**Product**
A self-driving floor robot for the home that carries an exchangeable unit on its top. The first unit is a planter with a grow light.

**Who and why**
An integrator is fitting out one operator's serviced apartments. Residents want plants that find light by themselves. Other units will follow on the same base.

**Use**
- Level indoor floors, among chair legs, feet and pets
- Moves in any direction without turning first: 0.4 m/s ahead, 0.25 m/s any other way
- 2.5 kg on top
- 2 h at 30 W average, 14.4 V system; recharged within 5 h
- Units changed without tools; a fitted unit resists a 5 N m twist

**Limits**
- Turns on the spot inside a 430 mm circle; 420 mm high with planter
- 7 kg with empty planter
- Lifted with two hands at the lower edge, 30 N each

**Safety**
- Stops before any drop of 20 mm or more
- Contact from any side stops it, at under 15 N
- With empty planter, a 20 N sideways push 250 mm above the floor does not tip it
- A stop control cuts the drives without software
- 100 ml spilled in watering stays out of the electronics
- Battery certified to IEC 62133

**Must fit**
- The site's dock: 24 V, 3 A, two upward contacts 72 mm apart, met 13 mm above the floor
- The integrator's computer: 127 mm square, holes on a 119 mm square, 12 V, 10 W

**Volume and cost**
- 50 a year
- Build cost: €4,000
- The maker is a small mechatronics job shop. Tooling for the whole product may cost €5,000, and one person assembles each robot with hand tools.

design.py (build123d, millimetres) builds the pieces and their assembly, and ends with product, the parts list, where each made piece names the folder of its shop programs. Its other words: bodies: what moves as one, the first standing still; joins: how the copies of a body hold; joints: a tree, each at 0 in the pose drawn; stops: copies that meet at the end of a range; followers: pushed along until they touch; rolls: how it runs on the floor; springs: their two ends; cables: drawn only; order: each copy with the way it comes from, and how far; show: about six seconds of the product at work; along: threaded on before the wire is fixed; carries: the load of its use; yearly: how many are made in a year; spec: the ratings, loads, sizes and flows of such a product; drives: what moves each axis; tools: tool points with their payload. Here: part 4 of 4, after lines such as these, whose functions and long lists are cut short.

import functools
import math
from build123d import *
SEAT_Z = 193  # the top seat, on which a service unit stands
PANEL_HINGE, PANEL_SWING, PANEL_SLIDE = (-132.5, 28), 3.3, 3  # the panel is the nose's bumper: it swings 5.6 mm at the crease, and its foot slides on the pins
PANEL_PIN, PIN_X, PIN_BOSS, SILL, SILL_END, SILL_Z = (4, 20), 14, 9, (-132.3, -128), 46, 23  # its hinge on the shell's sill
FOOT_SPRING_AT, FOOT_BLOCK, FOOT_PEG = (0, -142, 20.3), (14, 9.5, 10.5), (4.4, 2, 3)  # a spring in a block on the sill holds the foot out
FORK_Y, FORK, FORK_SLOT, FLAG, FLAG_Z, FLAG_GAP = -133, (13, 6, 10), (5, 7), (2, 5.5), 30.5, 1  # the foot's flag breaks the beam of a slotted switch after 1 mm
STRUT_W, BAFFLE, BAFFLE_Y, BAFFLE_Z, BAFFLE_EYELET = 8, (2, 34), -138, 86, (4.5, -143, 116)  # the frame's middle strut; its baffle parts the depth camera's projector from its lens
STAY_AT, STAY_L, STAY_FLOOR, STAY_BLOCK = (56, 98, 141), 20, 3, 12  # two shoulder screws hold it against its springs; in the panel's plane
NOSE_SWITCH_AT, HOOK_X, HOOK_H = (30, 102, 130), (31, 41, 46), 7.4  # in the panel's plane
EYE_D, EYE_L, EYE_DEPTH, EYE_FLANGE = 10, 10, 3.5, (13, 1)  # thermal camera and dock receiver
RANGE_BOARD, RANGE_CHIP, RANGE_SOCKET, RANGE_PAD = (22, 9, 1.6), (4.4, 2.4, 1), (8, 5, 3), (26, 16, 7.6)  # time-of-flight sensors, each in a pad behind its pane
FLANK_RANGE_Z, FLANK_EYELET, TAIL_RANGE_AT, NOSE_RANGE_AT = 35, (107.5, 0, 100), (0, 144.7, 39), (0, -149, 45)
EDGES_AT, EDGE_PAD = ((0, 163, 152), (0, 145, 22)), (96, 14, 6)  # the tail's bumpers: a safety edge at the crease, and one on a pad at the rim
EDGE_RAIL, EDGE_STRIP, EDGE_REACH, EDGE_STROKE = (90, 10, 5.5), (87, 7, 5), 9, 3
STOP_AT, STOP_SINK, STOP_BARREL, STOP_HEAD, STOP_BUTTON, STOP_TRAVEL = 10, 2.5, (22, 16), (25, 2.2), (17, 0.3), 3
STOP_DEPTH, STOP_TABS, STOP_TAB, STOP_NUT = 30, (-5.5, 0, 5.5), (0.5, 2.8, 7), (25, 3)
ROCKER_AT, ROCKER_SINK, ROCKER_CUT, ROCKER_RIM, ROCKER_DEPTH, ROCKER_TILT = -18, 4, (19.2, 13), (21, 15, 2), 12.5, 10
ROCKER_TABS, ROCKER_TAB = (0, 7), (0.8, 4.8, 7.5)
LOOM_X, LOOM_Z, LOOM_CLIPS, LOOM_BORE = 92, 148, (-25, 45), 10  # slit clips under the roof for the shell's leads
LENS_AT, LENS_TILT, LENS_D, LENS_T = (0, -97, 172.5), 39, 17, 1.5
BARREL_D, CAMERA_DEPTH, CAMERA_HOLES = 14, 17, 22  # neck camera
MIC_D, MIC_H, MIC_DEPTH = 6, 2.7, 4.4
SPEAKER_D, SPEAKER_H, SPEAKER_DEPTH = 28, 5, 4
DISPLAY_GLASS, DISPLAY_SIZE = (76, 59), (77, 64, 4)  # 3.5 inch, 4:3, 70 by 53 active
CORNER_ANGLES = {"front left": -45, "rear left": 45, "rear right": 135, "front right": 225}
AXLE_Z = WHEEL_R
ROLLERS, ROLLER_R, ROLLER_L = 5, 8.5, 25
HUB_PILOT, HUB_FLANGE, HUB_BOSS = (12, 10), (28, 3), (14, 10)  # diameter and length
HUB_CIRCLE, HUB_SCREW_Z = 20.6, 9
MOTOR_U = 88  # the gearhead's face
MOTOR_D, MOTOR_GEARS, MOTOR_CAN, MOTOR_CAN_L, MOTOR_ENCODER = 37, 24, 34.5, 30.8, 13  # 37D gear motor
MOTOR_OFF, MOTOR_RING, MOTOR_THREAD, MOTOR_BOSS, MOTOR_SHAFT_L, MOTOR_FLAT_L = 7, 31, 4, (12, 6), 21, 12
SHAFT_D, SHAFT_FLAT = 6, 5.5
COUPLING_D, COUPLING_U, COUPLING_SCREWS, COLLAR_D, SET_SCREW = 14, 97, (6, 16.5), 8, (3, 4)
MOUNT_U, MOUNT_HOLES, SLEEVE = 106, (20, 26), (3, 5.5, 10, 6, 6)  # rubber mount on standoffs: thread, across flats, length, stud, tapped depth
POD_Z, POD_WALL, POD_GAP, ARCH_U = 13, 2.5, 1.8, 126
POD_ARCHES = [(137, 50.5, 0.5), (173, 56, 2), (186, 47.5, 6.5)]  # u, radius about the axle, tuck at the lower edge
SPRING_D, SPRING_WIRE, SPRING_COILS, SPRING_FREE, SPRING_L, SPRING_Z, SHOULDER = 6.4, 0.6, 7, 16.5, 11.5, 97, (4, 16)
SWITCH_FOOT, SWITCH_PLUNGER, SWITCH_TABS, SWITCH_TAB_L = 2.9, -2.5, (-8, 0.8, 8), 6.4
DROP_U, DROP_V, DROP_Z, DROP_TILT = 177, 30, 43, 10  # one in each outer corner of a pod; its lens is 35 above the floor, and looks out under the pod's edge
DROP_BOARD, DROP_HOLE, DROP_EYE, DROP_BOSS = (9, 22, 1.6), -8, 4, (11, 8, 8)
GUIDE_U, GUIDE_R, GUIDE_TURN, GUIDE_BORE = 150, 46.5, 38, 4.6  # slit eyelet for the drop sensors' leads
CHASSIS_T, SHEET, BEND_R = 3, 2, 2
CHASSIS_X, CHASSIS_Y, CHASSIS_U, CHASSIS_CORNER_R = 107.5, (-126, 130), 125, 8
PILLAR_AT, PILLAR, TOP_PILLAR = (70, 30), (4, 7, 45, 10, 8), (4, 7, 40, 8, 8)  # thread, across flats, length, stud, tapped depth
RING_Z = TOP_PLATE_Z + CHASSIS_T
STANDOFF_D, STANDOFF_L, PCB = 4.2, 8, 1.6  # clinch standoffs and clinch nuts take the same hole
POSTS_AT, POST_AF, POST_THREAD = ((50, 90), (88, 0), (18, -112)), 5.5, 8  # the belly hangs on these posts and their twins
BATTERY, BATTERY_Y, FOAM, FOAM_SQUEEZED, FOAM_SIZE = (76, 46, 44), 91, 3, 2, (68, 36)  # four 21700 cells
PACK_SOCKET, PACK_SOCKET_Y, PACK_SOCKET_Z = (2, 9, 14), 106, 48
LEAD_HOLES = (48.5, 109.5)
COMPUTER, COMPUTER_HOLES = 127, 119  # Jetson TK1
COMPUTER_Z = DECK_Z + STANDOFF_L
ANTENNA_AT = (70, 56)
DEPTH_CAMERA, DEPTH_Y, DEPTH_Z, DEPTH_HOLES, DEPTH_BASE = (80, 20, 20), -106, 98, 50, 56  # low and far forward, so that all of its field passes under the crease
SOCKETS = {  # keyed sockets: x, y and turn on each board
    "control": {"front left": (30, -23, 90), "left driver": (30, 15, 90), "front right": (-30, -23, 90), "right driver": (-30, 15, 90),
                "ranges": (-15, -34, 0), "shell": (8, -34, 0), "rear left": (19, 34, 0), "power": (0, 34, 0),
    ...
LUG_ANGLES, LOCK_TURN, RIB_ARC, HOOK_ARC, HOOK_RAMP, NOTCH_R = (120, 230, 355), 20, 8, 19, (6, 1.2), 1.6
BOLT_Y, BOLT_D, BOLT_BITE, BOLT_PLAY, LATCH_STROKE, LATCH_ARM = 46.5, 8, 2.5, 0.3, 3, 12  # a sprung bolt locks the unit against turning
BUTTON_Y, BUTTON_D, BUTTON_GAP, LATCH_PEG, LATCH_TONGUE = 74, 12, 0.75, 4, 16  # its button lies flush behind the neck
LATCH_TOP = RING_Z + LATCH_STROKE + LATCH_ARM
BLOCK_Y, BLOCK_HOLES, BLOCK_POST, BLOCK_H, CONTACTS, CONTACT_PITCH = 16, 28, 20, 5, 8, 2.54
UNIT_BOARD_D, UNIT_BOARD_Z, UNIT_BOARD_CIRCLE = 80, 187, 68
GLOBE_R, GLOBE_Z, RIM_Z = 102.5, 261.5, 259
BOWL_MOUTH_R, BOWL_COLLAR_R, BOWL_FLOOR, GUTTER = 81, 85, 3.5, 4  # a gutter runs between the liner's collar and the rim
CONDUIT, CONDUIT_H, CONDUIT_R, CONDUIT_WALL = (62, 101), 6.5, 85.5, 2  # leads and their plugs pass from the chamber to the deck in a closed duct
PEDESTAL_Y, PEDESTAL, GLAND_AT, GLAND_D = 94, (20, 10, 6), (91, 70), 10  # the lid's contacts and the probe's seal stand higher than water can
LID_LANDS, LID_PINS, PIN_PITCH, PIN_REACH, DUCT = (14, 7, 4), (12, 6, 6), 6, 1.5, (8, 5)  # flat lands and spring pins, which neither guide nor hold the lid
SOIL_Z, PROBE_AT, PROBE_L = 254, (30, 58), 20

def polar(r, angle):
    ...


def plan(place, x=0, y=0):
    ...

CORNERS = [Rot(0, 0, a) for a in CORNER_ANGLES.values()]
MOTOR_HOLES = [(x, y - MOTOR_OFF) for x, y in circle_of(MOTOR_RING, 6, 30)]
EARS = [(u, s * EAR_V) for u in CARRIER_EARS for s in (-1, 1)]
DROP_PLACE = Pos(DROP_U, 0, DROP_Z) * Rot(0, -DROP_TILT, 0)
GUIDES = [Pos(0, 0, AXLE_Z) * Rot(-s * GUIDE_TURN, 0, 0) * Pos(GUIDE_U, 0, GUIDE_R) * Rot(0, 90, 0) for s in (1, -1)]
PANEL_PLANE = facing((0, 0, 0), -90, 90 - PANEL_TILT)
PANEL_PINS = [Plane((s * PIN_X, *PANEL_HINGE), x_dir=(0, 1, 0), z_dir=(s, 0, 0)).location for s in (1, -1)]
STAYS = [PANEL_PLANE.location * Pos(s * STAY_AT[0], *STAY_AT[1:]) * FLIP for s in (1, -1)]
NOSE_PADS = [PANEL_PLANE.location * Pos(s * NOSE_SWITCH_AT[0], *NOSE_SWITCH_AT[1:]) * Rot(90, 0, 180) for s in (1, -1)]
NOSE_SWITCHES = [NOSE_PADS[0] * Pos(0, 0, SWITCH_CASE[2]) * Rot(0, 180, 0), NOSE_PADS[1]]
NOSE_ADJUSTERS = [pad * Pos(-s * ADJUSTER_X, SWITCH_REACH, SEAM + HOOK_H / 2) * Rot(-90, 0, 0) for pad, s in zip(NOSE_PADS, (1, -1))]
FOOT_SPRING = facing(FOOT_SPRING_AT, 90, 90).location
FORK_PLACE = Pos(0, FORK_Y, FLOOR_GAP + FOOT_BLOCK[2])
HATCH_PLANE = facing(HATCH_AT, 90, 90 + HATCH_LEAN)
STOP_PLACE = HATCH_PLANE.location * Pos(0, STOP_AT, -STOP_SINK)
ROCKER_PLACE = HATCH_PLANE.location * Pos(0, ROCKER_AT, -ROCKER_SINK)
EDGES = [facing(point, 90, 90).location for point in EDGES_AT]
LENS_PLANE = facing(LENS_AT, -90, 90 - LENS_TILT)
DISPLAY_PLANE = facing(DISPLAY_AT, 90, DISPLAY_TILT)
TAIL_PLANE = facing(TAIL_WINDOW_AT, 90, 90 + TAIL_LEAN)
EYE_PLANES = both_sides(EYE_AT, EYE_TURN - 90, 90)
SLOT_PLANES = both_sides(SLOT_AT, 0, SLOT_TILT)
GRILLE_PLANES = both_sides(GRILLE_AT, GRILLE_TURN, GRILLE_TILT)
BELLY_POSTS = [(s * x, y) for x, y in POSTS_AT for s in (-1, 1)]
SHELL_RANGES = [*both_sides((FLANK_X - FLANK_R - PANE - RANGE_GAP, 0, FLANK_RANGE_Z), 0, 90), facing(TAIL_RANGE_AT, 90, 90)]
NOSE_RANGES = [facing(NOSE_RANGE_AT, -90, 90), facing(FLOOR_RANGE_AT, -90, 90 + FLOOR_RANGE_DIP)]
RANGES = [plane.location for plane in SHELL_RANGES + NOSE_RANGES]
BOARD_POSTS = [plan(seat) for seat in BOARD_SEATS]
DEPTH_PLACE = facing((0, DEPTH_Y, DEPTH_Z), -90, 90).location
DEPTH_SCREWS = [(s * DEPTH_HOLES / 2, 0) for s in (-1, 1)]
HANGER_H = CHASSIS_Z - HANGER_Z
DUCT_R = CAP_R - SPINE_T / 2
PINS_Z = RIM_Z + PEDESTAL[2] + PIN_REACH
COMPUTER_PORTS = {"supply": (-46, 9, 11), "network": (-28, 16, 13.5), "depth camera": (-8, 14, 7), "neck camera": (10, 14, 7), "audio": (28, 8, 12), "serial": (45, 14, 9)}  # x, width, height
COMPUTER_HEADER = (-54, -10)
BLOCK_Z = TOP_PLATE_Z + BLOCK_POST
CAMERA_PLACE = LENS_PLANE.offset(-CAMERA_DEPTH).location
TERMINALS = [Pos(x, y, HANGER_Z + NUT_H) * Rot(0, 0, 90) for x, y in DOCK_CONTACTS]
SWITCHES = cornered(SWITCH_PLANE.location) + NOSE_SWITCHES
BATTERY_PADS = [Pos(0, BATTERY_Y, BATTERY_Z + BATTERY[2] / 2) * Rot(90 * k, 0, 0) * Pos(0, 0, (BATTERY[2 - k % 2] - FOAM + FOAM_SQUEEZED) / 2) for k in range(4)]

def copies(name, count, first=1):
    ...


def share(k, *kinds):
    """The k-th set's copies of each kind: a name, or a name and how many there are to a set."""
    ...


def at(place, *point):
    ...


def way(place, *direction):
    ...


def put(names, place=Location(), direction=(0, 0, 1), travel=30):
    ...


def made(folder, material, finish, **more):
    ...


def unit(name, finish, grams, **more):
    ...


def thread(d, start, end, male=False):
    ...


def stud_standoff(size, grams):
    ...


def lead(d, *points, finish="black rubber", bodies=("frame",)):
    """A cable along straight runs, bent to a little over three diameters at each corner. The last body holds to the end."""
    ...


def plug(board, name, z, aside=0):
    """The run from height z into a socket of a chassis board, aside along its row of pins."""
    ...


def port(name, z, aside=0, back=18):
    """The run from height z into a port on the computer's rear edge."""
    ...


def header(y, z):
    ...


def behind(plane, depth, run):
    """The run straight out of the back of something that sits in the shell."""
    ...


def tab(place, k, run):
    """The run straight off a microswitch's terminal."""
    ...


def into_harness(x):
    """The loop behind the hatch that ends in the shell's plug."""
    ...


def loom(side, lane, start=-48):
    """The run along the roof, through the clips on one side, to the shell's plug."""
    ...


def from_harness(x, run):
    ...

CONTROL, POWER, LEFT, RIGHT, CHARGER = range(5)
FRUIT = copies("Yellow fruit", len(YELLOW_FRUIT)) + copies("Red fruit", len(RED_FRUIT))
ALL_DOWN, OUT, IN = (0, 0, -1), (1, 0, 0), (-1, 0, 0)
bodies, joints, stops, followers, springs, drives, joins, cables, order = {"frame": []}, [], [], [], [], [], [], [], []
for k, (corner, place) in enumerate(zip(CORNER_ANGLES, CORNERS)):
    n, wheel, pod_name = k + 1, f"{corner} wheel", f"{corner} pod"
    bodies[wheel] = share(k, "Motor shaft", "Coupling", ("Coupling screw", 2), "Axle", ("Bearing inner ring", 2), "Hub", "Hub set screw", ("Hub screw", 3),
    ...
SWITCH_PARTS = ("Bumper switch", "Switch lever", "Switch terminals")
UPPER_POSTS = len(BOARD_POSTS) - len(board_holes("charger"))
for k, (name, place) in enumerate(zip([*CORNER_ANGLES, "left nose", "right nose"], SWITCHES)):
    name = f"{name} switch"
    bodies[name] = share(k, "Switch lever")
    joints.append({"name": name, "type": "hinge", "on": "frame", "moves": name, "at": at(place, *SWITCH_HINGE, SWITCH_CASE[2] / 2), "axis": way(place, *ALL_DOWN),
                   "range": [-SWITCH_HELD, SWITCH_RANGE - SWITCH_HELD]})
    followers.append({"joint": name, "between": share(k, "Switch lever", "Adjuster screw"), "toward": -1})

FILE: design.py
# the four drives stand on their wheels in a jig, and the chassis comes down over their standoffs
order += [
    *({"put": [f"@{corner} drive"]} if k == 0 else put(f"@{corner} drive", travel=80) for k, corner in enumerate(CORNER_ANGLES)),
    {"group": "chassis", "steps": [
        {"put": ["Chassis-1"]}, put(copies("Standoff", UPPER_POSTS), direction=ALL_DOWN), put(copies("Standoff", 4, UPPER_POSTS + 1)),
        put(["Centre grommet-1", "Battery grommet-1"]), put(copies("Pillar", 4)), put(copies("Pillar nut", 4), direction=ALL_DOWN),
        put("Charger board-1", direction=ALL_DOWN), put(copies("Board screw", 4, UPPER_POSTS + 1), direction=ALL_DOWN)]},
    put("@chassis", travel=40)]
for k, (corner, place) in enumerate(zip(CORNER_ANGLES, CORNERS)):
    across = (0, -1, 0)
    order += [put(share(k, ("Mount ring", 4))), put(share(2 * k + 1, "Mount pad")), put(share(k, "Mount plate")), put(share(k, ("Mount screw", 4))),
              {"group": f"{corner} bumper", "steps": [
                  {"put": share(k, "Pod carrier")}, put(share(k, "Carrier insert")), put(share(k, *SWITCH_PARTS), place, across), put(share(k, ("Switch screw", 2)), place, across),
                  {"group": f"{corner} pod", "steps": [{"put": share(k, "Pod")}, put(share(k, "Adjuster insert")),
                                                       {"put": share(k, ("Drop sensor", 2)), "path": [way(place * DROP_PLACE, 0, 0, -10), [0, 0, -40]]},
                                                       put(share(k, ("Drop sensor screw", 2)), place * DROP_PLACE, ALL_DOWN, 45)]},
                  {"put": [f"@{corner} pod"], "path": [[0, 0, 3], way(place, 75, 0, 0)]}, put(share(k, "Pod pin"), place, across, 60), put(share(k, ("Pod clip", 2))),
                  put(share(k, "Bumper spring")), put(share(k, "Spring screw")), put(share(k, "Adjuster screw"))]},
              put(f"@{corner} bumper", travel=90), put(share(k, ("Carrier screw", len(EARS))))]
shelf_nuts, deck_nuts = copies("Clinch nut", 2), copies("Clinch nut", 3, 3)
range_sensors = [put(share(k, "Range sensor", "Range shield"), place, ALL_DOWN, 12) for k, place in enumerate(RANGES)]
nose_screws, nose_inserts = (copies(name, len(NOSE_ADJUSTERS), len(CORNERS) + 1) for name in ("Adjuster screw", "Adjuster insert"))
order += [
    put(copies("Belly post", len(BELLY_POSTS)), direction=ALL_DOWN, travel=60), put(copies("Bracket screw", len(BELLY_POSTS))),
    {"group": "battery", "steps": [
        {"put": ["Battery tray-1"]},
        {"group": "padded pack", "steps": [{"put": ["Battery-1"]}, *(put(share(k, "Battery pad"), place) for k, place in enumerate(BATTERY_PADS))]}, put("@padded pack", travel=60)]},
    put("@battery", direction=ALL_DOWN, travel=80), put(copies("Tray screw", 4), direction=ALL_DOWN, travel=60),
    put(["Control board-1", "Power board-1", *copies("Driver board", 2)], travel=50), put(copies("Board screw", UPPER_POSTS)),
    {"group": "deck", "steps": [
        {"put": ["Deck-1"]}, put([*copies("Standoff", 4, len(BOARD_POSTS) + 1), *deck_nuts], direction=ALL_DOWN),
        {"group": "shelf", "steps": [{"put": ["Camera bracket-1"]}, put(shelf_nuts, direction=ALL_DOWN)]}, put("@shelf", direction=ALL_DOWN), put(copies("Camera bracket screw", 2)),
        put("Depth camera-1", DEPTH_PLACE), put(copies("Depth camera screw", 2), DEPTH_PLACE, ALL_DOWN, 12), put("Antenna-1"), put("Harness socket-1"), put(copies("Harness screw", 2))]},
    put("@deck"), put(copies("Top pillar", 4)), put(["Computer-1", "Computer ports-1"], travel=50), put(copies("Computer screw", 4)),
    {"group": "top connector", "steps": [
        {"put": ["Top plate-1"]}, put(copies("Block standoff", 2), direction=ALL_DOWN), put("Grommet-1"), put("Contact block-1"), put(copies("Block screw", 2)),
        {"group": "latch", "steps": [{"put": ["Latch-1"]}, put("Bumper spring-5", direction=ALL_DOWN)]}, put("@latch"),
        put("Connector ring-1"), put(copies("Ring screw", 3), direction=ALL_DOWN)]},
    put("@top connector"), put(copies("Top plate screw", 4)),
    {"group": "shell", "steps": [
        {"put": ["Shell-1"]}, put(copies("Shell insert", 4), direction=ALL_DOWN), put("Button seal-1", direction=ALL_DOWN),
        put("Neck camera-1", CAMERA_PLACE, ALL_DOWN, 20), put(copies("Neck camera screw", 2), CAMERA_PLACE, ALL_DOWN, 10), put("Lens cover-1", CAMERA_PLACE),
        *(put(name, plane.location, ALL_DOWN, 12) for name, plane in zip([*copies("Speaker", 2), *copies("Microphone", 2), "Display-1"], [*GRILLE_PLANES, *SLOT_PLANES, DISPLAY_PLANE])),
        put("Display glass-1", DISPLAY_PLANE.location), put("Tail window-1", TAIL_PLANE.location), put(copies("Side window", 2), direction=ALL_DOWN, travel=40),
        *range_sensors[:len(SHELL_RANGES)], *(put(share(k, "Tail switch", "Tail strip"), place) for k, place in enumerate(EDGES)), put(copies("Hatch insert", 4), HATCH_PLANE.location),
        put(copies("Panel spring", 2), PANEL_PLANE.location, travel=60), put("Bumper spring-6", FOOT_SPRING, ALL_DOWN),
        {"group": "front panel", "steps": [
            {"put": ["Panel frame-1"]}, put(copies("Panel insert", 2) + nose_inserts, STAYS[0]), put("Front panel-1", PANEL_PLANE.location, travel=80), *range_sensors[len(SHELL_RANGES):],
            *(put(name, plane.location, ALL_DOWN, 15) for name, plane in zip(["Thermal camera-1", "Dock receiver-1"], EYE_PLANES))]},
        put("@front panel", PANEL_PLANE.location, travel=80), *(put(share(k, "Panel pin"), pin, ALL_DOWN, PANEL_PIN[1] + 1) for k, pin in enumerate(PANEL_PINS)), put(copies("Panel screw", 2), STAYS[0]),
        *(put(names, pad, travel=20) for k, pad in enumerate(NOSE_PADS, len(CORNERS)) for names in (share(k, *SWITCH_PARTS), share(k, ("Switch screw", 2)))),
        put(nose_screws, STAYS[0], travel=15), put("Foot sensor-1", FOOT_SPRING, travel=15)]},
    put("@shell", travel=190), put(copies("Shell screw", 4), direction=ALL_DOWN, travel=60),
    # the shell's plug and the hatch's go in through the hatch's opening, and the belly's into the charger from below, on the slack of their leads
    put("Harness plug-1", direction=(0, 1, 0), travel=70),
    {"group": "hatch", "steps": [{"put": ["Hatch-1"]}, put(["Main switch-1", "Rocker-1"], ROCKER_PLACE), put(["Stop switch-1", "Stop button-1"], STOP_PLACE, travel=45),
                                 put("Stop nut-1", STOP_PLACE, ALL_DOWN, 45)]},
    put("@hatch", HATCH_PLANE.location, travel=50), put(copies("Hatch screw", 4), HATCH_PLANE.location),
    {"group": "belly", "steps": [{"put": ["Belly cover-1"]}, put(copies("Dock contact", 2), direction=ALL_DOWN),
                                 put(copies("Contact nut", 2)), put(copies("Ring terminal", 2)), put(copies("Terminal nut", 2))]},
    put("@belly", direction=ALL_DOWN), put(copies("Belly screw", len(BELLY_POSTS)), direction=ALL_DOWN),
    {"group": "planter", "steps": [
        {"put": ["Bowl-1"]}, put(["Lid socket-1", "Probe seal-1", *copies("Lid magnet", 2)]), put(["Neck gasket-1", "Planter board-1"], direction=ALL_DOWN), put(copies("Planter board screw", 3), direction=ALL_DOWN),
        put("Liner-1", travel=60), put("Soil-1", travel=60), put("Plants-1"), put(FRUIT, travel=60), put("Moisture probe-1", travel=100)]},
    {**put("@planter"), "turn": {"at": [0, 0, SEAT_Z], "axis": [0, 0, 1], "angle": -LOCK_TURN}},  # the spigot holds the bolt down until it is home
    {"group": "lid", "steps": [{"put": ["Cap-1"]}, put("Light board-1", direction=ALL_DOWN), put(copies("Light board screw", 3), direction=ALL_DOWN),
                               put(["Diffuser-1", "Lid plug-1"], direction=ALL_DOWN, travel=90), put(copies("Diffuser screw", 3), direction=ALL_DOWN),
                               put(copies("Lid magnet", 2, 3), direction=ALL_DOWN), put("Dome-1", travel=110)]},
    put("@lid", travel=90)]

bodies.update({
    "planter": ["Bowl-1", "Neck gasket-1", "Planter board-1", *copies("Planter board screw", 3), "Lid socket-1", "Probe seal-1", *copies("Lid magnet", 2), "Liner-1", "Soil-1", "Plants-1", *FRUIT, "Moisture probe-1"],
    "lid": ["Dome-1", "Cap-1", "Light board-1", *copies("Light board screw", 3), "Diffuser-1", *copies("Diffuser screw", 3), "Lid plug-1", *copies("Lid magnet", 2, 3)],
    "front panel": ["Front panel-1", "Panel frame-1", *copies("Panel insert", 2), *copies("Panel screw", 2), "Thermal camera-1", "Dock receiver-1", *nose_screws, *nose_inserts,
                    *(name for step in range_sensors[len(SHELL_RANGES):] for name in step["put"])],
    "tail strip": ["Tail strip-1"], "low tail strip": ["Tail strip-2"], "latch": ["Latch-1"], "stop button": ["Stop button-1"], "rocker": ["Rocker-1"]})
joints += [
    {"name": "nose bumper", "type": "turn-slide", "on": "frame", "moves": "front panel", "at": [0, *PANEL_HINGE], "axis": [0, 1, 0], "about": [-1, 0, 0],
     "range": {"slide": [0, PANEL_SLIDE], "turn": [0, PANEL_SWING]}},
    *({"name": f"{name} bumper", "type": "slide", "on": "frame", "moves": f"{name} strip", "at": list(point), "axis": [0, -1, 0], "range": [0, EDGE_STROKE]}
      for name, point in zip(("tail", "low tail"), EDGES_AT)),
    {"name": "latch", "type": "slide", "on": "frame", "moves": "latch", "at": [0, BUTTON_Y, LATCH_TOP], "axis": [0, 0, -1], "range": [0, LATCH_STROKE]},
    # at the open end of this turn the planter lifts off the base
    {"name": "unit lock", "type": "hinge", "on": "frame", "moves": "planter", "at": [0, 0, SEAT_Z], "axis": [0, 0, 1], "range": [-LOCK_TURN, 0],
     "after": {"latch": LATCH_STROKE}, "holds_by": ["Latch-1", "Bowl-1"]},
    {"name": "lid", "type": "slide", "on": "planter", "moves": "lid", "at": [0, 0, RIM_Z], "axis": [0, 0, 1], "range": [0, 90], "loose": True},  # only its magnets hold it, and a hand lifts it off
    {"name": "stop button", "type": "slide", "on": "frame", "moves": "stop button", "at": at(STOP_PLACE, 0, 0, STOP_HEAD[1]), "axis": way(STOP_PLACE, *ALL_DOWN), "range": [0, STOP_TRAVEL],
     "holds_by": ["Stop button-1", "Stop switch-1"]},
    {"name": "main switch", "type": "hinge", "on": "frame", "moves": "rocker", "at": at(ROCKER_PLACE, 0, 0, 1), "axis": way(ROCKER_PLACE, 0, 1, 0), "range": [0, 2 * ROCKER_TILT],
     "holds_by": ["Rocker-1", "Main switch-1"]}]
stops += [
    *({"joint": "unit lock", "at": end, "between": ["Bowl-1", "Connector ring-1"]} for end in (0, -LOCK_TURN)),
    {"joint": "latch", "at": 0, "between": ["Latch-1", "Connector ring-1"]}, {"joint": "latch", "at": LATCH_STROKE, "between": ["Latch-1", "Top plate-1"]},
    {"joint": "nose bumper.turn", "at": 0, "between": ["Panel screw-1", "Shell-1"]}, {"joint": "nose bumper.turn", "at": PANEL_SWING, "between": ["Panel frame-1", "Shell-1"]},
    *({"joint": "nose bumper.slide", "at": end, "between": ["Panel frame-1", "Panel pin-1"]} for end in (0, PANEL_SLIDE))]
springs += [
    {"copy": "Bumper spring-5", "from": ["frame", [0, BUTTON_Y, RING_Z]], "to": ["latch", [0, BUTTON_Y, RING_Z + SPRING_L]]},
    {"copy": "Bumper spring-6", "from": ["front panel", list(FOOT_SPRING_AT)], "to": ["frame", at(FOOT_SPRING, 0, 0, SPRING_L)]},
    *({"copy": f"Panel spring-{n}", "from": ["front panel", at(stay, 0, 0, 0)], "to": ["frame", at(stay, 0, 0, STAY_L - STAY_FLOOR)]} for n, stay in enumerate(STAYS, 1))]
CLINCHED = {"Chassis-1": copies("Standoff", len(BOARD_POSTS)), "Deck-1": [*copies("Standoff", 4, len(BOARD_POSTS) + 1), *deck_nuts], "Top plate-1": copies("Block standoff", 2),
            "Camera bracket-1": shelf_nuts}
joins += [
    *([name, sheet, "press"] for sheet, names in CLINCHED.items() for name in names),  # self-clinching: the sheet flows into a groove of each
    *([insert, "Shell-1", "press"] for insert in copies("Shell insert", 4) + copies("Hatch insert", 4)),  # knurled, and melted in
    *([insert, "Panel frame-1", "press"] for insert in copies("Panel insert", 2) + nose_inserts),
    *([pin, "Shell-1", "press"] for pin in copies("Panel pin", 2)),  # the grooved half bites in the sill's lug
    *([name, "Shell-1", "glue"] for name in [*copies("Side window", 2), "Tail window-1", "Display glass-1", "Display-1", "Lens cover-1", *copies("Tail switch", len(EDGES)),
                                             *copies("Speaker", 2), *copies("Microphone", 2), *copies("Range sensor", len(SHELL_RANGES)), "Foot sensor-1", "Button seal-1"]),
    *([name, "Panel frame-1", "glue"] for name in ("Front panel-1", "Thermal camera-1", "Dock receiver-1", *copies("Range sensor", len(NOSE_RANGES), len(SHELL_RANGES) + 1))),
    ["Centre grommet-1", "Chassis-1", "snap"], ["Battery grommet-1", "Chassis-1", "snap"], ["Grommet-1", "Top plate-1", "snap"],
    *([pad, "Battery-1", "glue"] for pad in copies("Battery pad", len(BATTERY_PADS))),
    ["Main switch-1", "Hatch-1", "snap"], ["Computer ports-1", "Computer-1", "solder"], ["Neck gasket-1", "Bowl-1", "glue"],
    ["Lid socket-1", "Bowl-1", "glue"], ["Probe seal-1", "Bowl-1", "glue"], ["Dome-1", "Cap-1", "glue"], ["Lid plug-1", "Cap-1", "glue"], ["Liner-1", "Bowl-1", "rests"], ["Soil-1", "Liner-1", "rests"],
    *([name, holder, "glue"] for name, holder in zip(copies("Lid magnet", 4), ("Bowl-1", "Bowl-1", "Cap-1", "Cap-1"))),
    # the plants are rooted, the fruit grows on them, and the probe is pushed into the soil
    ["Plants-1", "Soil-1", "rests"], ["Moisture probe-1", "Soil-1", "rests"], *([fruit, "Plants-1", "rests"] for fruit in FRUIT)]

# Supply rails
#   DOCK  24 V 3 A from the dock's contacts, 4 A fuse: the charger board gives the pack 2 A up to 16.6 V, reports it full at 0.2 A, ends the charge by its timer after 4.4 h,
#         and pauses outside 0 to 40 C at the pack's thermistor, whatever the main switch does; it tells the control board that the robot is docked and charging.
#         The thermistor has a two-core lead of its own from the pack to the charger board, and shares no wire with the charging current
#   VBAT  14.4 V (12 to 16.8), 10 A fuse: battery -> power board -> main switch on the hatch; the chassis is tied to the minus at one screw of the power board
#   VMOT  VBAT through a MOSFET on the power board, which only the stop button's closed contact holds on: both driver boards
#   VSYS  the higher of VBAT and DOCK, through a diode each; DOCK passes a MOSFET that the main switch holds on. On the dock the logic's 0.9 A thus bypasses charger and pack
#   +12V  5 A, converter module on the power board, from 9 to 36 V of VSYS: computer (which feeds both cameras, the display and its fan) and the service unit
#   +5V   3 A, step-down from VSYS on the power board: control board, speaker amplifier
#   +3V3  0.8 A, regulator on the control board: microcontroller, RS-232 transceiver, encoders, drop, range and foot sensors, bumper switches, dock receiver
# Loads
#   4 gear motors, held to 12 V by the duty cycle and to 2.5 A each: a DRV8871 each on the left and right driver boards, by the six-core motor leads, which also carry the encoders; shorted, they brake
#   4 encoders: through the driver boards to four timers of the microcontroller, which count them without software
#   4 pod switches (closed at rest) and 8 drop sensors: the control board's corner sockets
#   2 nose switches (closed at rest), the tail's 2 safety edges, the dock receiver and 2 speakers: the control board's shell socket, through the harness plug
#   5 range sensors and the foot sensor (lit at rest): the control board's range socket, through the harness plug; the robot creeps up to whatever the range sensors see
#   the drop sensors see steps from 14 mm, and lead the wheels by 44 mm straight on and 28 on a diagonal; with 10 ms of delay and a friction of 0.4, the robot stops in 19 mm from 0.3 m/s straight on, and in 18.4 mm from 0.25 m/s on a diagonal, where the control board allows no more.
#   It allows more than 0.3 m/s, up to 0.5 (60 mm to stop, with that sensor's 30 ms), only straight ahead and while the fifth range sensor sees floor 200 mm ahead of the wheels
#   control board to computer: RS-232 to its serial port, and the speakers' signal from its headphone port
#   depth camera and neck camera: the computer's USB ports; display and thermal camera: its header; 2 microphones: its audio port
#   grow light and moisture probe: the planter board, fed through the contact block. The stop button cuts the drives, the main switch drives and logic alike.
# Sockets that carry different things differ in series or in ways. A cable of several cores is drawn as one
for k, (corner, place) in enumerate(zip(CORNER_ANGLES, CORNERS)):
    x, y = (math.copysign(1, c) for c in plan(place, 1, 0))
    side, socket_z = x * y, AXLE_Z + MOTOR_OFF + 11
    motor_end = MOTOR_U - MOTOR_GEARS - MOTOR_CAN_L - 9.5
    cables.append(lead(3.2, at(place, motor_end, 0, socket_z), at(place, 12, 0, socket_z), at(place, 12, 0, 104), *plug(LEFT if x > 0 else RIGHT, "motor a" if x * y < 0 else "motor b", 104), finish="grey rubber"))
    for n, colour in enumerate(("red", "black")):
        start, bend = tab(SWITCHES[k], n, 4.5 + 2 * n)
        u, z = 58 - 2 * n, (100 if y < 0 else 115) - 1.5 * n
        cables.append(lead(1.2, start, bend, at(place, u, 0, bend[2]), at(place, u, 0, z), *plug(CONTROL, corner, z, 2 * n - 5), finish=f"{colour} rubber"))
    _, guide_v, guide_z = at(GUIDES[0], 0, 0, 0)
    for n, near in enumerate((side, -side)):
        v, z, eye_v = side * (guide_v + 1 - 2 * n), (95 if y < 0 else 99) + 2 * n, near * (DROP_V + DROP_EYE)
        from_sensor = [(0, eye_v, DROP_BOARD[2] + 6), (0, eye_v, 17), *[(0, v - side * 2, 17)] * n]
        in_pod = [*(at(DROP_PLACE, *p) for p in from_sensor), (DROP_U - 6, v, guide_z), (GUIDE_U - 8, v, guide_z)]
        way_home = [] if y < 0 else [(x * 36, 72, z), (x * 34, 30, z), (x * 24, -12, z)]
        cables.append(lead(1.8, *(at(place, *p) for p in [*in_pod, (CHASSIS_U + 4, v, guide_z), (MOUNT_U + 2, v, z)]), *way_home, *plug(CONTROL, corner, z, 1 + 2 * n),
                           bodies=(*[f"{corner} pod"] * len(in_pod), "frame")))
range_back, (baffle_x, baffle_y, _) = RANGE_BOARD[2] + RANGE_SOCKET[2], BAFFLE_EYELET

for k, (x, name, board) in enumerate(((1, "left", LEFT), (-1, "right", RIGHT))):
    dock, flank_out, nose_out = at(TERMINALS[k], 14, 0, 2.1), behind(SHELL_RANGES[k], range_back, 5), behind(NOSE_RANGES[k], range_back, 6)
    dock_in, switch_end, stop_end = plug(CHARGER, "dock", dock[2], x * 1.25), -ROCKER_DEPTH - ROCKER_TAB[2], -STOP_DEPTH - STOP_TAB[2]
    switch_out, stop_out = at(ROCKER_PLACE, ROCKER_TABS[k], 0, switch_end - 10 + 2.5 * k), at(STOP_PLACE, STOP_TABS[k], 0, stop_end - 4 - 1.5 * k)
    eye_out = behind(EYE_PLANES[k], EYE_DEPTH + EYE_L, 8)
    cables += [
        lead(3, *plug(POWER, f"{name} driver", 110)[::-1], *plug(board, "power", 110), finish="red rubber"),
        lead(3, *plug(CONTROL, f"{name} driver", 95)[::-1], *plug(board, "signals", 95), finish="grey rubber"),
        lead(1.5, *flank_out, (*flank_out[1][:2], 55), *((x * FLANK_EYELET[0], 0, z) for z in (88, 116)), *loom(x, 7, 26)),
        lead(1.5, *nose_out, *((x * baffle_x, baffle_y - 1, z) for z in (BAFFLE_Z, 126)), (x * 70, -100, 129), (x * 86, -70, 131), *loom(x, 6), bodies=(*["front panel"] * 4, "frame")),
        lead(1.8, dock, (dock[0], -36, dock[2]), (dock_in[0][0], -36, dock[2]), *dock_in, finish=("red rubber", "black rubber")[k]),
        lead(2.2, at(ROCKER_PLACE, ROCKER_TABS[k], 0, switch_end), switch_out, (-32, *switch_out[1:]), (-32, switch_out[1], 103 + 3 * k), *plug(POWER, "hatch", 103 + 3 * k, 4 * k - 6), finish="red rubber"),
        lead(1.2, at(STOP_PLACE, STOP_TABS[k], 0, stop_end), stop_out, (30, *stop_out[1:]), (30, stop_out[1], 98), *plug(POWER, "hatch", 98, 2 + 4 * k), finish="yellow rubber"),
        lead(2, *behind(GRILLE_PLANES[k], SPEAKER_DEPTH + SPEAKER_H, 8), (x * 102, -62, 128), *loom(x, 0)),
        lead(1.5, *behind(SLOT_PLANES[k], MIC_DEPTH + MIC_H, 8), *loom(x, 1, 14)),
        lead(2, *eye_out, (*eye_out[1][:2], 133), (x * 84, -84, 134), *loom(x, 5), bodies=(*["front panel"] * 2, "frame")),
        *(lead(1.2, *tab(NOSE_SWITCHES[k], n, 4), *(at(PANEL_PLANE.location, x * across, 89.5 - 1.5 * n, out) for across, out in ((NOSE_SWITCH_AT[0] + SWITCH_TABS[n], 143), (72, 131))),
               *loom(x, 3 + n), finish="red rubber") for n in range(2))]
for k, colour in enumerate(("red", "white", "black")):  # the pack's plus, its thermistor's two cores, and its minus
    x, y = (a + b for a, b in zip((LEAD_HOLES[0] + 1, PACK_SOCKET_Y + 1), polar(1.8, 120 * k)))
    z = PACK_SOCKET_Z + 4 * (k - 1)
    top = 107 - 2.5 * k
    onward = [(4, 25, 99), (4, 0, 99), (4, 0, 33), (4, -40, 33), *plug(CHARGER, "thermistor", 33)] if colour == "white" else plug(POWER, "battery", top, 4 * k - 4)
    cables.append(lead(2.2, (BATTERY[0] / 2 + PACK_SOCKET[0], y, z), (x, y, z), (x, y, top), *onward, finish=f"{colour} rubber"))
fork_top, tail_out = at(FORK_PLACE, -baffle_x, 0, FORK[2]), behind(SHELL_RANGES[-1], range_back, 6)
unit_socket = {name: (x, y, UNIT_BOARD_Z + PCB) for name, (x, y, _) in SOCKETS["planter"].items()}
duct = [(DUCT_R * math.cos(math.radians(a)), GLOBE_Z + DUCT_R * math.sin(math.radians(a))) for a in range(10, 70, 6)]
camera_x, audio_x, port_y, port_z = COMPUTER_PORTS["neck camera"][0], COMPUTER_PORTS["audio"][0], COMPUTER / 2 - 1, COMPUTER_Z + PCB
conduit_z, gland = SEAT_Z + BOWL_FLOOR + CONDUIT_H / 2, polar(*GLAND_AT)
cables += [
    lead(3, *plug(CHARGER, "power", 46)[::-1], (0, 0, 46), (0, 0, 100), (-10, 70, 101), *plug(POWER, "charger", 101), finish="red rubber"),
    lead(3, *plug(POWER, "control", 113)[::-1], *plug(CONTROL, "power", 113), finish="red rubber"),
    lead(3, *plug(POWER, "computer", 112)[::-1], *port("supply", 112, back=34), finish="red rubber"),
    lead(3, *plug(CONTROL, "computer", 108, -2)[::-1], (-2, 24, 108), (24, 52, 106), *port("serial", 106), finish="grey rubber"),
    lead(2, *plug(CONTROL, "computer", 115, 3)[::-1], (15, 82, 115), (15, 82, port_z + 3), (audio_x, 72, port_z + 3), (audio_x, port_y, port_z + 3), finish="grey rubber"),
    lead(2.5, (-1.5, BLOCK_Y, BLOCK_Z), (-1.5, BLOCK_Y, 155), (-38, 86, 155), (-38, 86, 105), *plug(POWER, "unit", 105), finish="red rubber"),
    lead(2.5, (1.5, BLOCK_Y, BLOCK_Z), (1.5, BLOCK_Y, 155), (81, -18, 155), (81, -18, 107), *plug(CONTROL, "unit", 107), finish="grey rubber"),
    lead(3.5, *(at(DEPTH_PLACE, 8, up_to, DEPTH_CAMERA[2] / 2) for up_to in (DEPTH_CAMERA[1] / 2, 28)), (8, -84, 142), (28, -44, 142), (28, 36, 153), *port("depth camera", 153)),
    lead(1.2, (ANTENNA_AT[0] - 4, ANTENNA_AT[1], 138), (50, ANTENNA_AT[1], 138), (50, 26, 138), (50, 26, port_z + 4)),
    # from the shell to its plug, and on from the socket
    lead(2.5, *behind(LENS_PLANE, CAMERA_DEPTH + PCB + 3, 12), (20, -57, 151), (76, -57, 151), *loom(1, 2, -42)),
    lead(3, *behind(DISPLAY_PLANE, 2 * LENS_T + DISPLAY_SIZE[2] + 3, 15), *into_harness(0), finish="grey rubber"),
    lead(2, at(EDGES[0], 0, 0, 0), at(EDGES[0], 0, 0, -10), *into_harness(3)),
    lead(2, at(EDGES[1], 0, 0, 0), at(EDGES[1], 0, 0, -12.5), (-27, 138, 50), (-27, 138, LOOM_Z - 2), *into_harness(-3)),
    lead(1.5, *tail_out, (27, 138, 50), (27, 138, LOOM_Z - 2), *into_harness(1.5)),
    lead(1.5, fork_top, (*fork_top[:2], 60), *((-baffle_x, baffle_y + 1, z) for z in (BAFFLE_Z, 124)), (-70, -98, 127), (-84, -70, 129), *loom(-1, 2),
         bodies=("frame", "frame", "front panel", "front panel", "frame")),
    lead(2.5, *from_harness(camera_x, 10), (camera_x, 76, port_z + 3.5), (camera_x, port_y, port_z + 3.5)),
    lead(2, *from_harness(20, 8), (audio_x, 76, port_z + 9), (audio_x, port_y, port_z + 9)),
    lead(3, *from_harness(-20, 12), (-20, 86, 147), (COMPUTER_HEADER[0], 60, 147), *header(8, 147), finish="grey rubber"),
    lead(2, *from_harness(-14, 8), (-14, 90, 151), (-46, 44, 151), *header(-28, 151)),
    *(lead(3, *from_harness(x, 11), (x, 87, 105), (x + 2, -20, 104), (x + 14, -66, 98), *plug(CONTROL, "shell", 98, x), finish="grey rubber") for x in (-2, 2)),
    lead(3, *from_harness(-7, 11), (-7, 87, 105), (-7, -20, 104), (-15, -66, 98), *plug(CONTROL, "ranges", 98), finish="grey rubber"),
    lead(2, unit_socket["probe"], (*unit_socket["probe"][:2], conduit_z), (*polar(58, GLAND_AT[1]), conduit_z), (*gland, 232), (*gland, 274), (*PROBE_AT, 274), (*PROBE_AT, SOIL_Z + 9), bodies=("planter",))]
for x, finish in ((-1, "red rubber"), (1, "white rubber")):
    pin_x, pin_y, pin_z = Vector(unit_socket["light"]) + (x, 0, 0)
    cables += [lead(1.2, (pin_x, pin_y, pin_z), (pin_x, pin_y, conduit_z), (x - 3, 38, conduit_z), (2 * x, 58, conduit_z), (3 * x, PEDESTAL_Y, 234), (3 * x, PEDESTAL_Y, RIM_Z + PEDESTAL[2] - LID_LANDS[2]),
                    finish=finish, bodies=("planter",)),
               lead(1.2, (2 * x, PEDESTAL_Y + 1, PINS_Z + LID_PINS[2]), *((x, y, z) for y, z in duct), (x, 35, 348.5), (x, 29, 348.5), finish=finish, bodies=("lid",))]

ALUMINIUM, SHEET_METAL, SKIN = "aluminium 6061-T6", "aluminium 5052-H32", "#f2f2f5 paint"
GEAR_MOTOR = "gear motor 37 mm, 50:1, 12 V 10 W, 200 rpm, 0.4 N m, magnetic encoder 3200 counts"
BEARING = "flanged ball bearing F686ZZ, 6 x 13 x 5"
MICROSWITCH = "subminiature microswitch with lever, SS-5GL, 20 x 10, 5 A, solder"
JETSON = "Jetson TK1 computer module with fan and wireless card, 12 V 10 W"
ROCKER = "rectangular rocker switch 21 x 15, cut-out 19.2 x 13, 1-pole, 10 A"
STOP = "panel push button 22 mm, latching, flush, 5 A"
RANGE_SENSOR = "time-of-flight range sensor module with foam light shield, pulse output, 1 to 500 mm, 3.3 V 30 mA"
SAFETY_EDGE = "pressure-sensitive safety edge 90 x 10, rubber profile on a rail, 24 V 20 mA"
HARNESS = "keyed latching wire-to-wire connector, 50 ways, 1 A, with screw ears"
# Set screws and the screws of motors, mounts and springs go in with thread locker.
STANDARD = {
    "ISO7380 M3x8": ("Carrier screw", "Bracket screw", "Belly screw", "Hatch screw"),
    "ISO7380 M3x6": ("Mount screw", "Tray screw", "Board screw", "Computer screw", "Camera bracket screw", "Depth camera screw", "Harness screw", "Block screw"),
    "ISO7380 M4x10": ("Top plate screw", "Shell screw"), "ISO7380 M4x12": ("Ring screw",), "ISO4762 M3x8": ("Motor screw",),
    "ISO4026 M3x4": ("Coupling screw", "Hub set screw"), "ISO4026 M3x10": ("Adjuster screw",), "ORING 5.5x2": ("Mount ring",),
    "ISO4032 M4": ("Contact nut",), "ISO10511 M4": ("Pillar nut", "Terminal nut"), "CLINCH M3": ("Clinch nut",),
    "TAPPING 2.9x9.5": ("Hub screw", "Flange screw"), "TAPPING 2.2x13": ("Switch screw",),
    "TAPPING 2.2x6.5": ("Drop sensor screw", "Neck camera screw", "Planter board screw", "Light board screw", "Diffuser screw"),
    "ISO2338 3x32": ("Roller pin",), "DIN6799 3.2": ("Pod clip",),
    "INSERT M3x4": ("Panel insert", "Adjuster insert"), "INSERT M3x6": ("Carrier insert", "Hatch insert"), "INSERT M4x8": ("Shell insert",),
    "STANDOFF M3x8": ("Standoff",), "STANDOFF M3x20": ("Block standoff",)}

product = {
    "name": "Home robot base with planter unit",
    "yearly": 50,
    "pieces": {
        "Shell": made("shell", "PA12", SKIN),
        "Pod": made("pod", "PA12", SKIN),
        "Front panel": made("front_panel", "PC", "#0b0a10 plastic"),  # like the three low windows, it passes infrared
        "Panel frame": made("panel_frame", "PA12", "black plastic"),
        "Panel spring": made("panel_spring", "stainless steel 304", "stainless steel"),
        "Hatch": made("hatch", "PA12", SKIN),
        "Latch": made("latch", "PA12", "white plastic"),
        "Side window": made("side_window", "acrylic", "#0b0a10 plastic"),
        "Tail window": made("tail_window", "acrylic", "#0b0a10 plastic"),
        "Lens cover": made("lens_cover", "acrylic", "#0b0a10 plastic"),
        "Display glass": made("display_glass", "acrylic", "clear"),
        "Belly cover": made("belly_cover", "ABS", "dark grey plastic"),
        "Pod carrier": made("pod_carrier", "PA12", "light grey plastic"),
        "Pod pin": made("pod_pin", "stainless steel 303", "stainless steel"),
        "Bumper spring": made("bumper_spring", "stainless steel 304", "stainless steel"),
        "Wheel rim": made("wheel_rim", "PA12", "light grey plastic"),
        "Wheel flange": made("wheel_flange", "PA12", "light grey plastic"),
        "Roller": made("roller", "rubber", "black rubber"),
        "Roller bush": made("roller_bush", "brass C360", "brass"),
        "Hub": made("hub", ALUMINIUM, "aluminium", threads=[thread(SET_SCREW[0], (0, HUB_BOSS[0] / 2, HUB_SCREW_Z), (0, SHAFT_D / 2, HUB_SCREW_Z))]),
        "Axle": made("axle", "stainless steel 303", "stainless steel"),
        "Coupling": made("coupling", ALUMINIUM, "aluminium"),
        "Motor bracket": made("motor_bracket", ALUMINIUM, "aluminium"),
        "Mount pad": made("mount_pad", "rubber", "black rubber"),  # the pads give a little, so that all four wheels touch the floor
        "Mount plate": made("mount_plate", SHEET_METAL, "aluminium"),
        "Chassis": made("chassis", SHEET_METAL, "aluminium"),
        "Deck": made("deck", SHEET_METAL, "aluminium"),
        "Top plate": made("top_plate", SHEET_METAL, "aluminium"),
        "Battery tray": made("battery_tray", SHEET_METAL, "aluminium"),
        "Battery pad": made("battery_pad", "foam", "dark grey foam"),
        "Button seal": made("button_seal", "foam", "dark grey foam"),
        "Neck gasket": made("neck_gasket", "foam", "dark grey foam"),
        "Camera bracket": made("camera_bracket", SHEET_METAL, "aluminium"),
        "Dock contact": made("dock_contact", "brass C360", "nickel"),
        "Connector ring": made("connector_ring", "acetal (POM)", "white plastic"),
        "Control board": made("control_board", "FR4", "green plastic"),
        "Power board": made("power_board", "FR4", "green plastic"),
        "Driver board": made("driver_board", "FR4", "green plastic"),
        "Charger board": made("charger_board", "FR4", "green plastic"),
        "Bowl": made("bowl", "PA12", SKIN),  # the paint also seals its inside
        "Liner": made("liner", "ABS", "dark grey plastic"),
        "Dome": made("dome", "acrylic", "clear"),
        "Cap": made("cap", "PA12", SKIN),
        "Diffuser": made("diffuser", "acrylic", "#f4f4f0 plastic"),
        "Planter board": made("planter_board", "FR4", "green plastic"),
        "Light board": made("light_board", "FR4", "white plastic"),  # lacquered against the damp of the planter, like the planter board
        **{name: {"bought": size} for size, names in STANDARD.items() for name in names},
        "Gear motor": unit(GEAR_MOTOR, "steel", 200, threads=[thread(3, (x, y, 0), (x, y, -MOTOR_THREAD)) for x, y in MOTOR_HOLES]),
        "Motor shaft": unit(GEAR_MOTOR, "steel", 6),
        "Bearing outer ring": unit(BEARING, "steel", 2),
        "Bearing inner ring": unit(BEARING, "steel", 0.9),
        "Mount sleeve": stud_standoff(SLEEVE, 2.2),
        "Pillar": stud_standoff(PILLAR, 16.3),
        "Top pillar": stud_standoff(TOP_PILLAR, 14.4),
        "Belly post": unit("hexagon standoff M3 x 50, female-female, 5.5 across flats, brass", "brass", 10.4, material="brass",
                           threads=[thread(3, (0, 0, 0), (0, 0, POST_THREAD)), thread(3, (0, 0, HANGER_H), (0, 0, HANGER_H - POST_THREAD))]),
        "Spring screw": unit("shoulder screw 4 x 16, M3, 12.9", "blackened steel", 2.7, material="steel", threads=[thread(3, (0, 0, 0), (0, 0, -5), True)]),
        "Panel screw": unit("shoulder screw 4 x 20, M3, 12.9", "blackened steel", 3.1, material="steel", threads=[thread(3, (0, 0, 0), (0, 0, -5), True)]),
        "Panel pin": unit("grooved pin 4 x 20, half grooved, ISO 8741", "steel", 2, material="steel"),
        "Tail switch": unit(SAFETY_EDGE, "white plastic", 4),
        "Tail strip": unit(SAFETY_EDGE, "white rubber", 3),
        "Bumper switch": unit(MICROSWITCH, "black plastic", 1.3, material="pbt"),
        "Switch lever": unit(MICROSWITCH, "stainless steel", 0.15, material="stainless steel 301"),
        "Switch terminals": unit(MICROSWITCH, "silver-plated", 0.28, material="brass"),
        "Drop sensor": unit("infrared distance sensor module GP2Y0D805, digital, 5 to 50 mm, 3.3 V 5 mA", "black plastic", 1.5),
        "Range sensor": unit(RANGE_SENSOR, "black plastic", 0.8),
        "Range shield": unit(RANGE_SENSOR, "black foam", 0.02, material="foam"),
        "Foot sensor": unit("slotted optical switch, 5 mm slot, logic output, with leads, 3.3 V 10 mA", "black plastic", 0.8),
        "Battery": unit("lithium-ion battery pack 4S 14.4 V 5 Ah with protection board and thermistor", "#27479a plastic", 350),
        "Computer": unit(JETSON, "#1d3326 plastic", 115),
        "Computer ports": unit(JETSON, "stainless steel", 25),
        "Antenna": unit("stub antenna 2.4 and 5 GHz, M3 stud", "black plastic", 4, threads=[thread(3, (0, 0, 0), (0, 0, -4), True)]),
        "Depth camera": unit("structured-light depth camera module, 58 x 45 degrees, USB, 5 V 2.5 W", "black plastic", 35, threads=[thread(3, (x, y, 0), (x, y, 6)) for x, y in DEPTH_SCREWS]),
        "Neck camera": unit("wide-angle camera module, USB, 5 V 1 W", "black plastic", 9),
        "Thermal camera": unit("thermal camera module 32 x 24, 55 x 35 degrees, I2C, 3.3 V 20 mA", "stainless steel", 2),
        "Dock receiver": unit("infrared beacon receiver module 38 kHz, 3.3 V 1 mA", "black plastic", 1),
        "Display": unit("3.5 inch TFT display module 320 x 240, 5 V 0.6 W", "black plastic", 38),
        "Speaker": unit("speaker 28 mm, 8 ohm, 1 W", "black plastic", 6),
        "Microphone": unit("electret microphone capsule 6 x 2.7", "aluminium", 0.2),
        "Contact block": unit("spring-pin contact block, 8 ways, 2 A, on a carrier board", "black plastic", 3),
        "Harness socket": unit(HARNESS, "black plastic", 7),
        "Harness plug": unit(HARNESS, "black plastic", 5),
        "Stop switch": unit(STOP, "stainless steel", 28.8, material="stainless steel 304", threads=[thread(STOP_BARREL[0], (0, 0, 0), (0, 0, -STOP_BARREL[1]), True)]),
        "Stop button": unit(STOP, "red paint", 4.8, material="stainless steel 304"),
        "Stop nut": unit(STOP, "nickel", 5, material="nickel brass", threads=[thread(STOP_BARREL[0], (0, 0, -SHEET), (0, 0, -SHEET - STOP_NUT[1]))]),
        "Main switch": unit(ROCKER, "black plastic", 3),
        "Rocker": unit(ROCKER, "black plastic", 1),
        "Ring terminal": unit("bare ring terminal 2.5 mm2, M4", "tin", 1, material="copper"),
        "Grommet": unit("push-in rubber grommet, 16 mm hole, 12 mm bore, 3 mm panel", "black rubber", 1.3, material="rubber"),
        "Battery grommet": unit("push-in rubber grommet, 20 mm hole, 15 mm bore, 3 mm panel", "black rubber", 2.2, material="rubber"),
        "Centre grommet": unit("push-in rubber grommet, 40 mm hole, 32 mm bore, 3 mm panel", "black rubber", 6, material="rubber"),
        "Lid socket": unit("sealed target connector, 2 flat gold lands, 12 V 1 A", "black plastic", 0.7),
        "Lid plug": unit("spring-pin connector, 2 ways, 0.3 N a pin, 12 V 1 A", "black plastic", 0.7),
        "Lid magnet": unit("neodymium disc magnet 8 x 3, N35, epoxy-coated", "black plastic", 1.1),
        "Probe seal": unit("split rubber cable seal, 10 mm hole, 2 mm cable", "white rubber", 0.6, material="rubber"),
        "Moisture probe": unit("capacitive soil moisture probe, 3.3 V 5 mA", "black plastic", 2),
        "Soil": unit("potting soil", "#33261c plastic", 400, prop=True),
        "Plants": unit("house plants", "#3c5f2e plastic", 60, prop=True),
        "Yellow fruit": unit("yellow berry", "#d8c98a plastic", 1, prop=True),
        "Red fruit": unit("red berry", "#a8402e plastic", 1, prop=True)},
    "bodies": bodies,
    "joins": joins,
    "joints": joints,
    "stops": stops,
    "followers": followers,
    "springs": springs,
    "drives": drives,
    "tools": [{"on": "Connector ring-1", "at": [0, 0, SEAT_Z], "payload_kg": 2.5}],
    "carries": [{"on": ["Connector ring-1"], "newtons": 25}],
    "cables": cables,
    "order": order,
    # the base also runs sideways and spins on the spot, and the rollers at the floor turn as it goes
    "rolls": {"along": [0, -1, 0], "wheels": [[f"{corner} wheel", *share(k, ("Roller", 2 * ROLLERS))] for k, corner in enumerate(CORNER_ANGLES)]},
    "show": [{"move": {"roll": 400}, "seconds": 2.5}, {"light": True, "seconds": 1}, {"move": {"roll": 0}, "seconds": 2.5}],
    "spec": {"size": [330, 342, 364], "volts": 14.4, "watts": 30, "run_hours": 2,
             "loads": [{"on": "Pod-1", "newtons": 30, "way": [0, 0, 1], "at": at(CORNERS[0], POD_ARCHES[2][0], 0, POD_Z)}],  # it has no handle, and is lifted by two pods
             "grams": 6000},
}
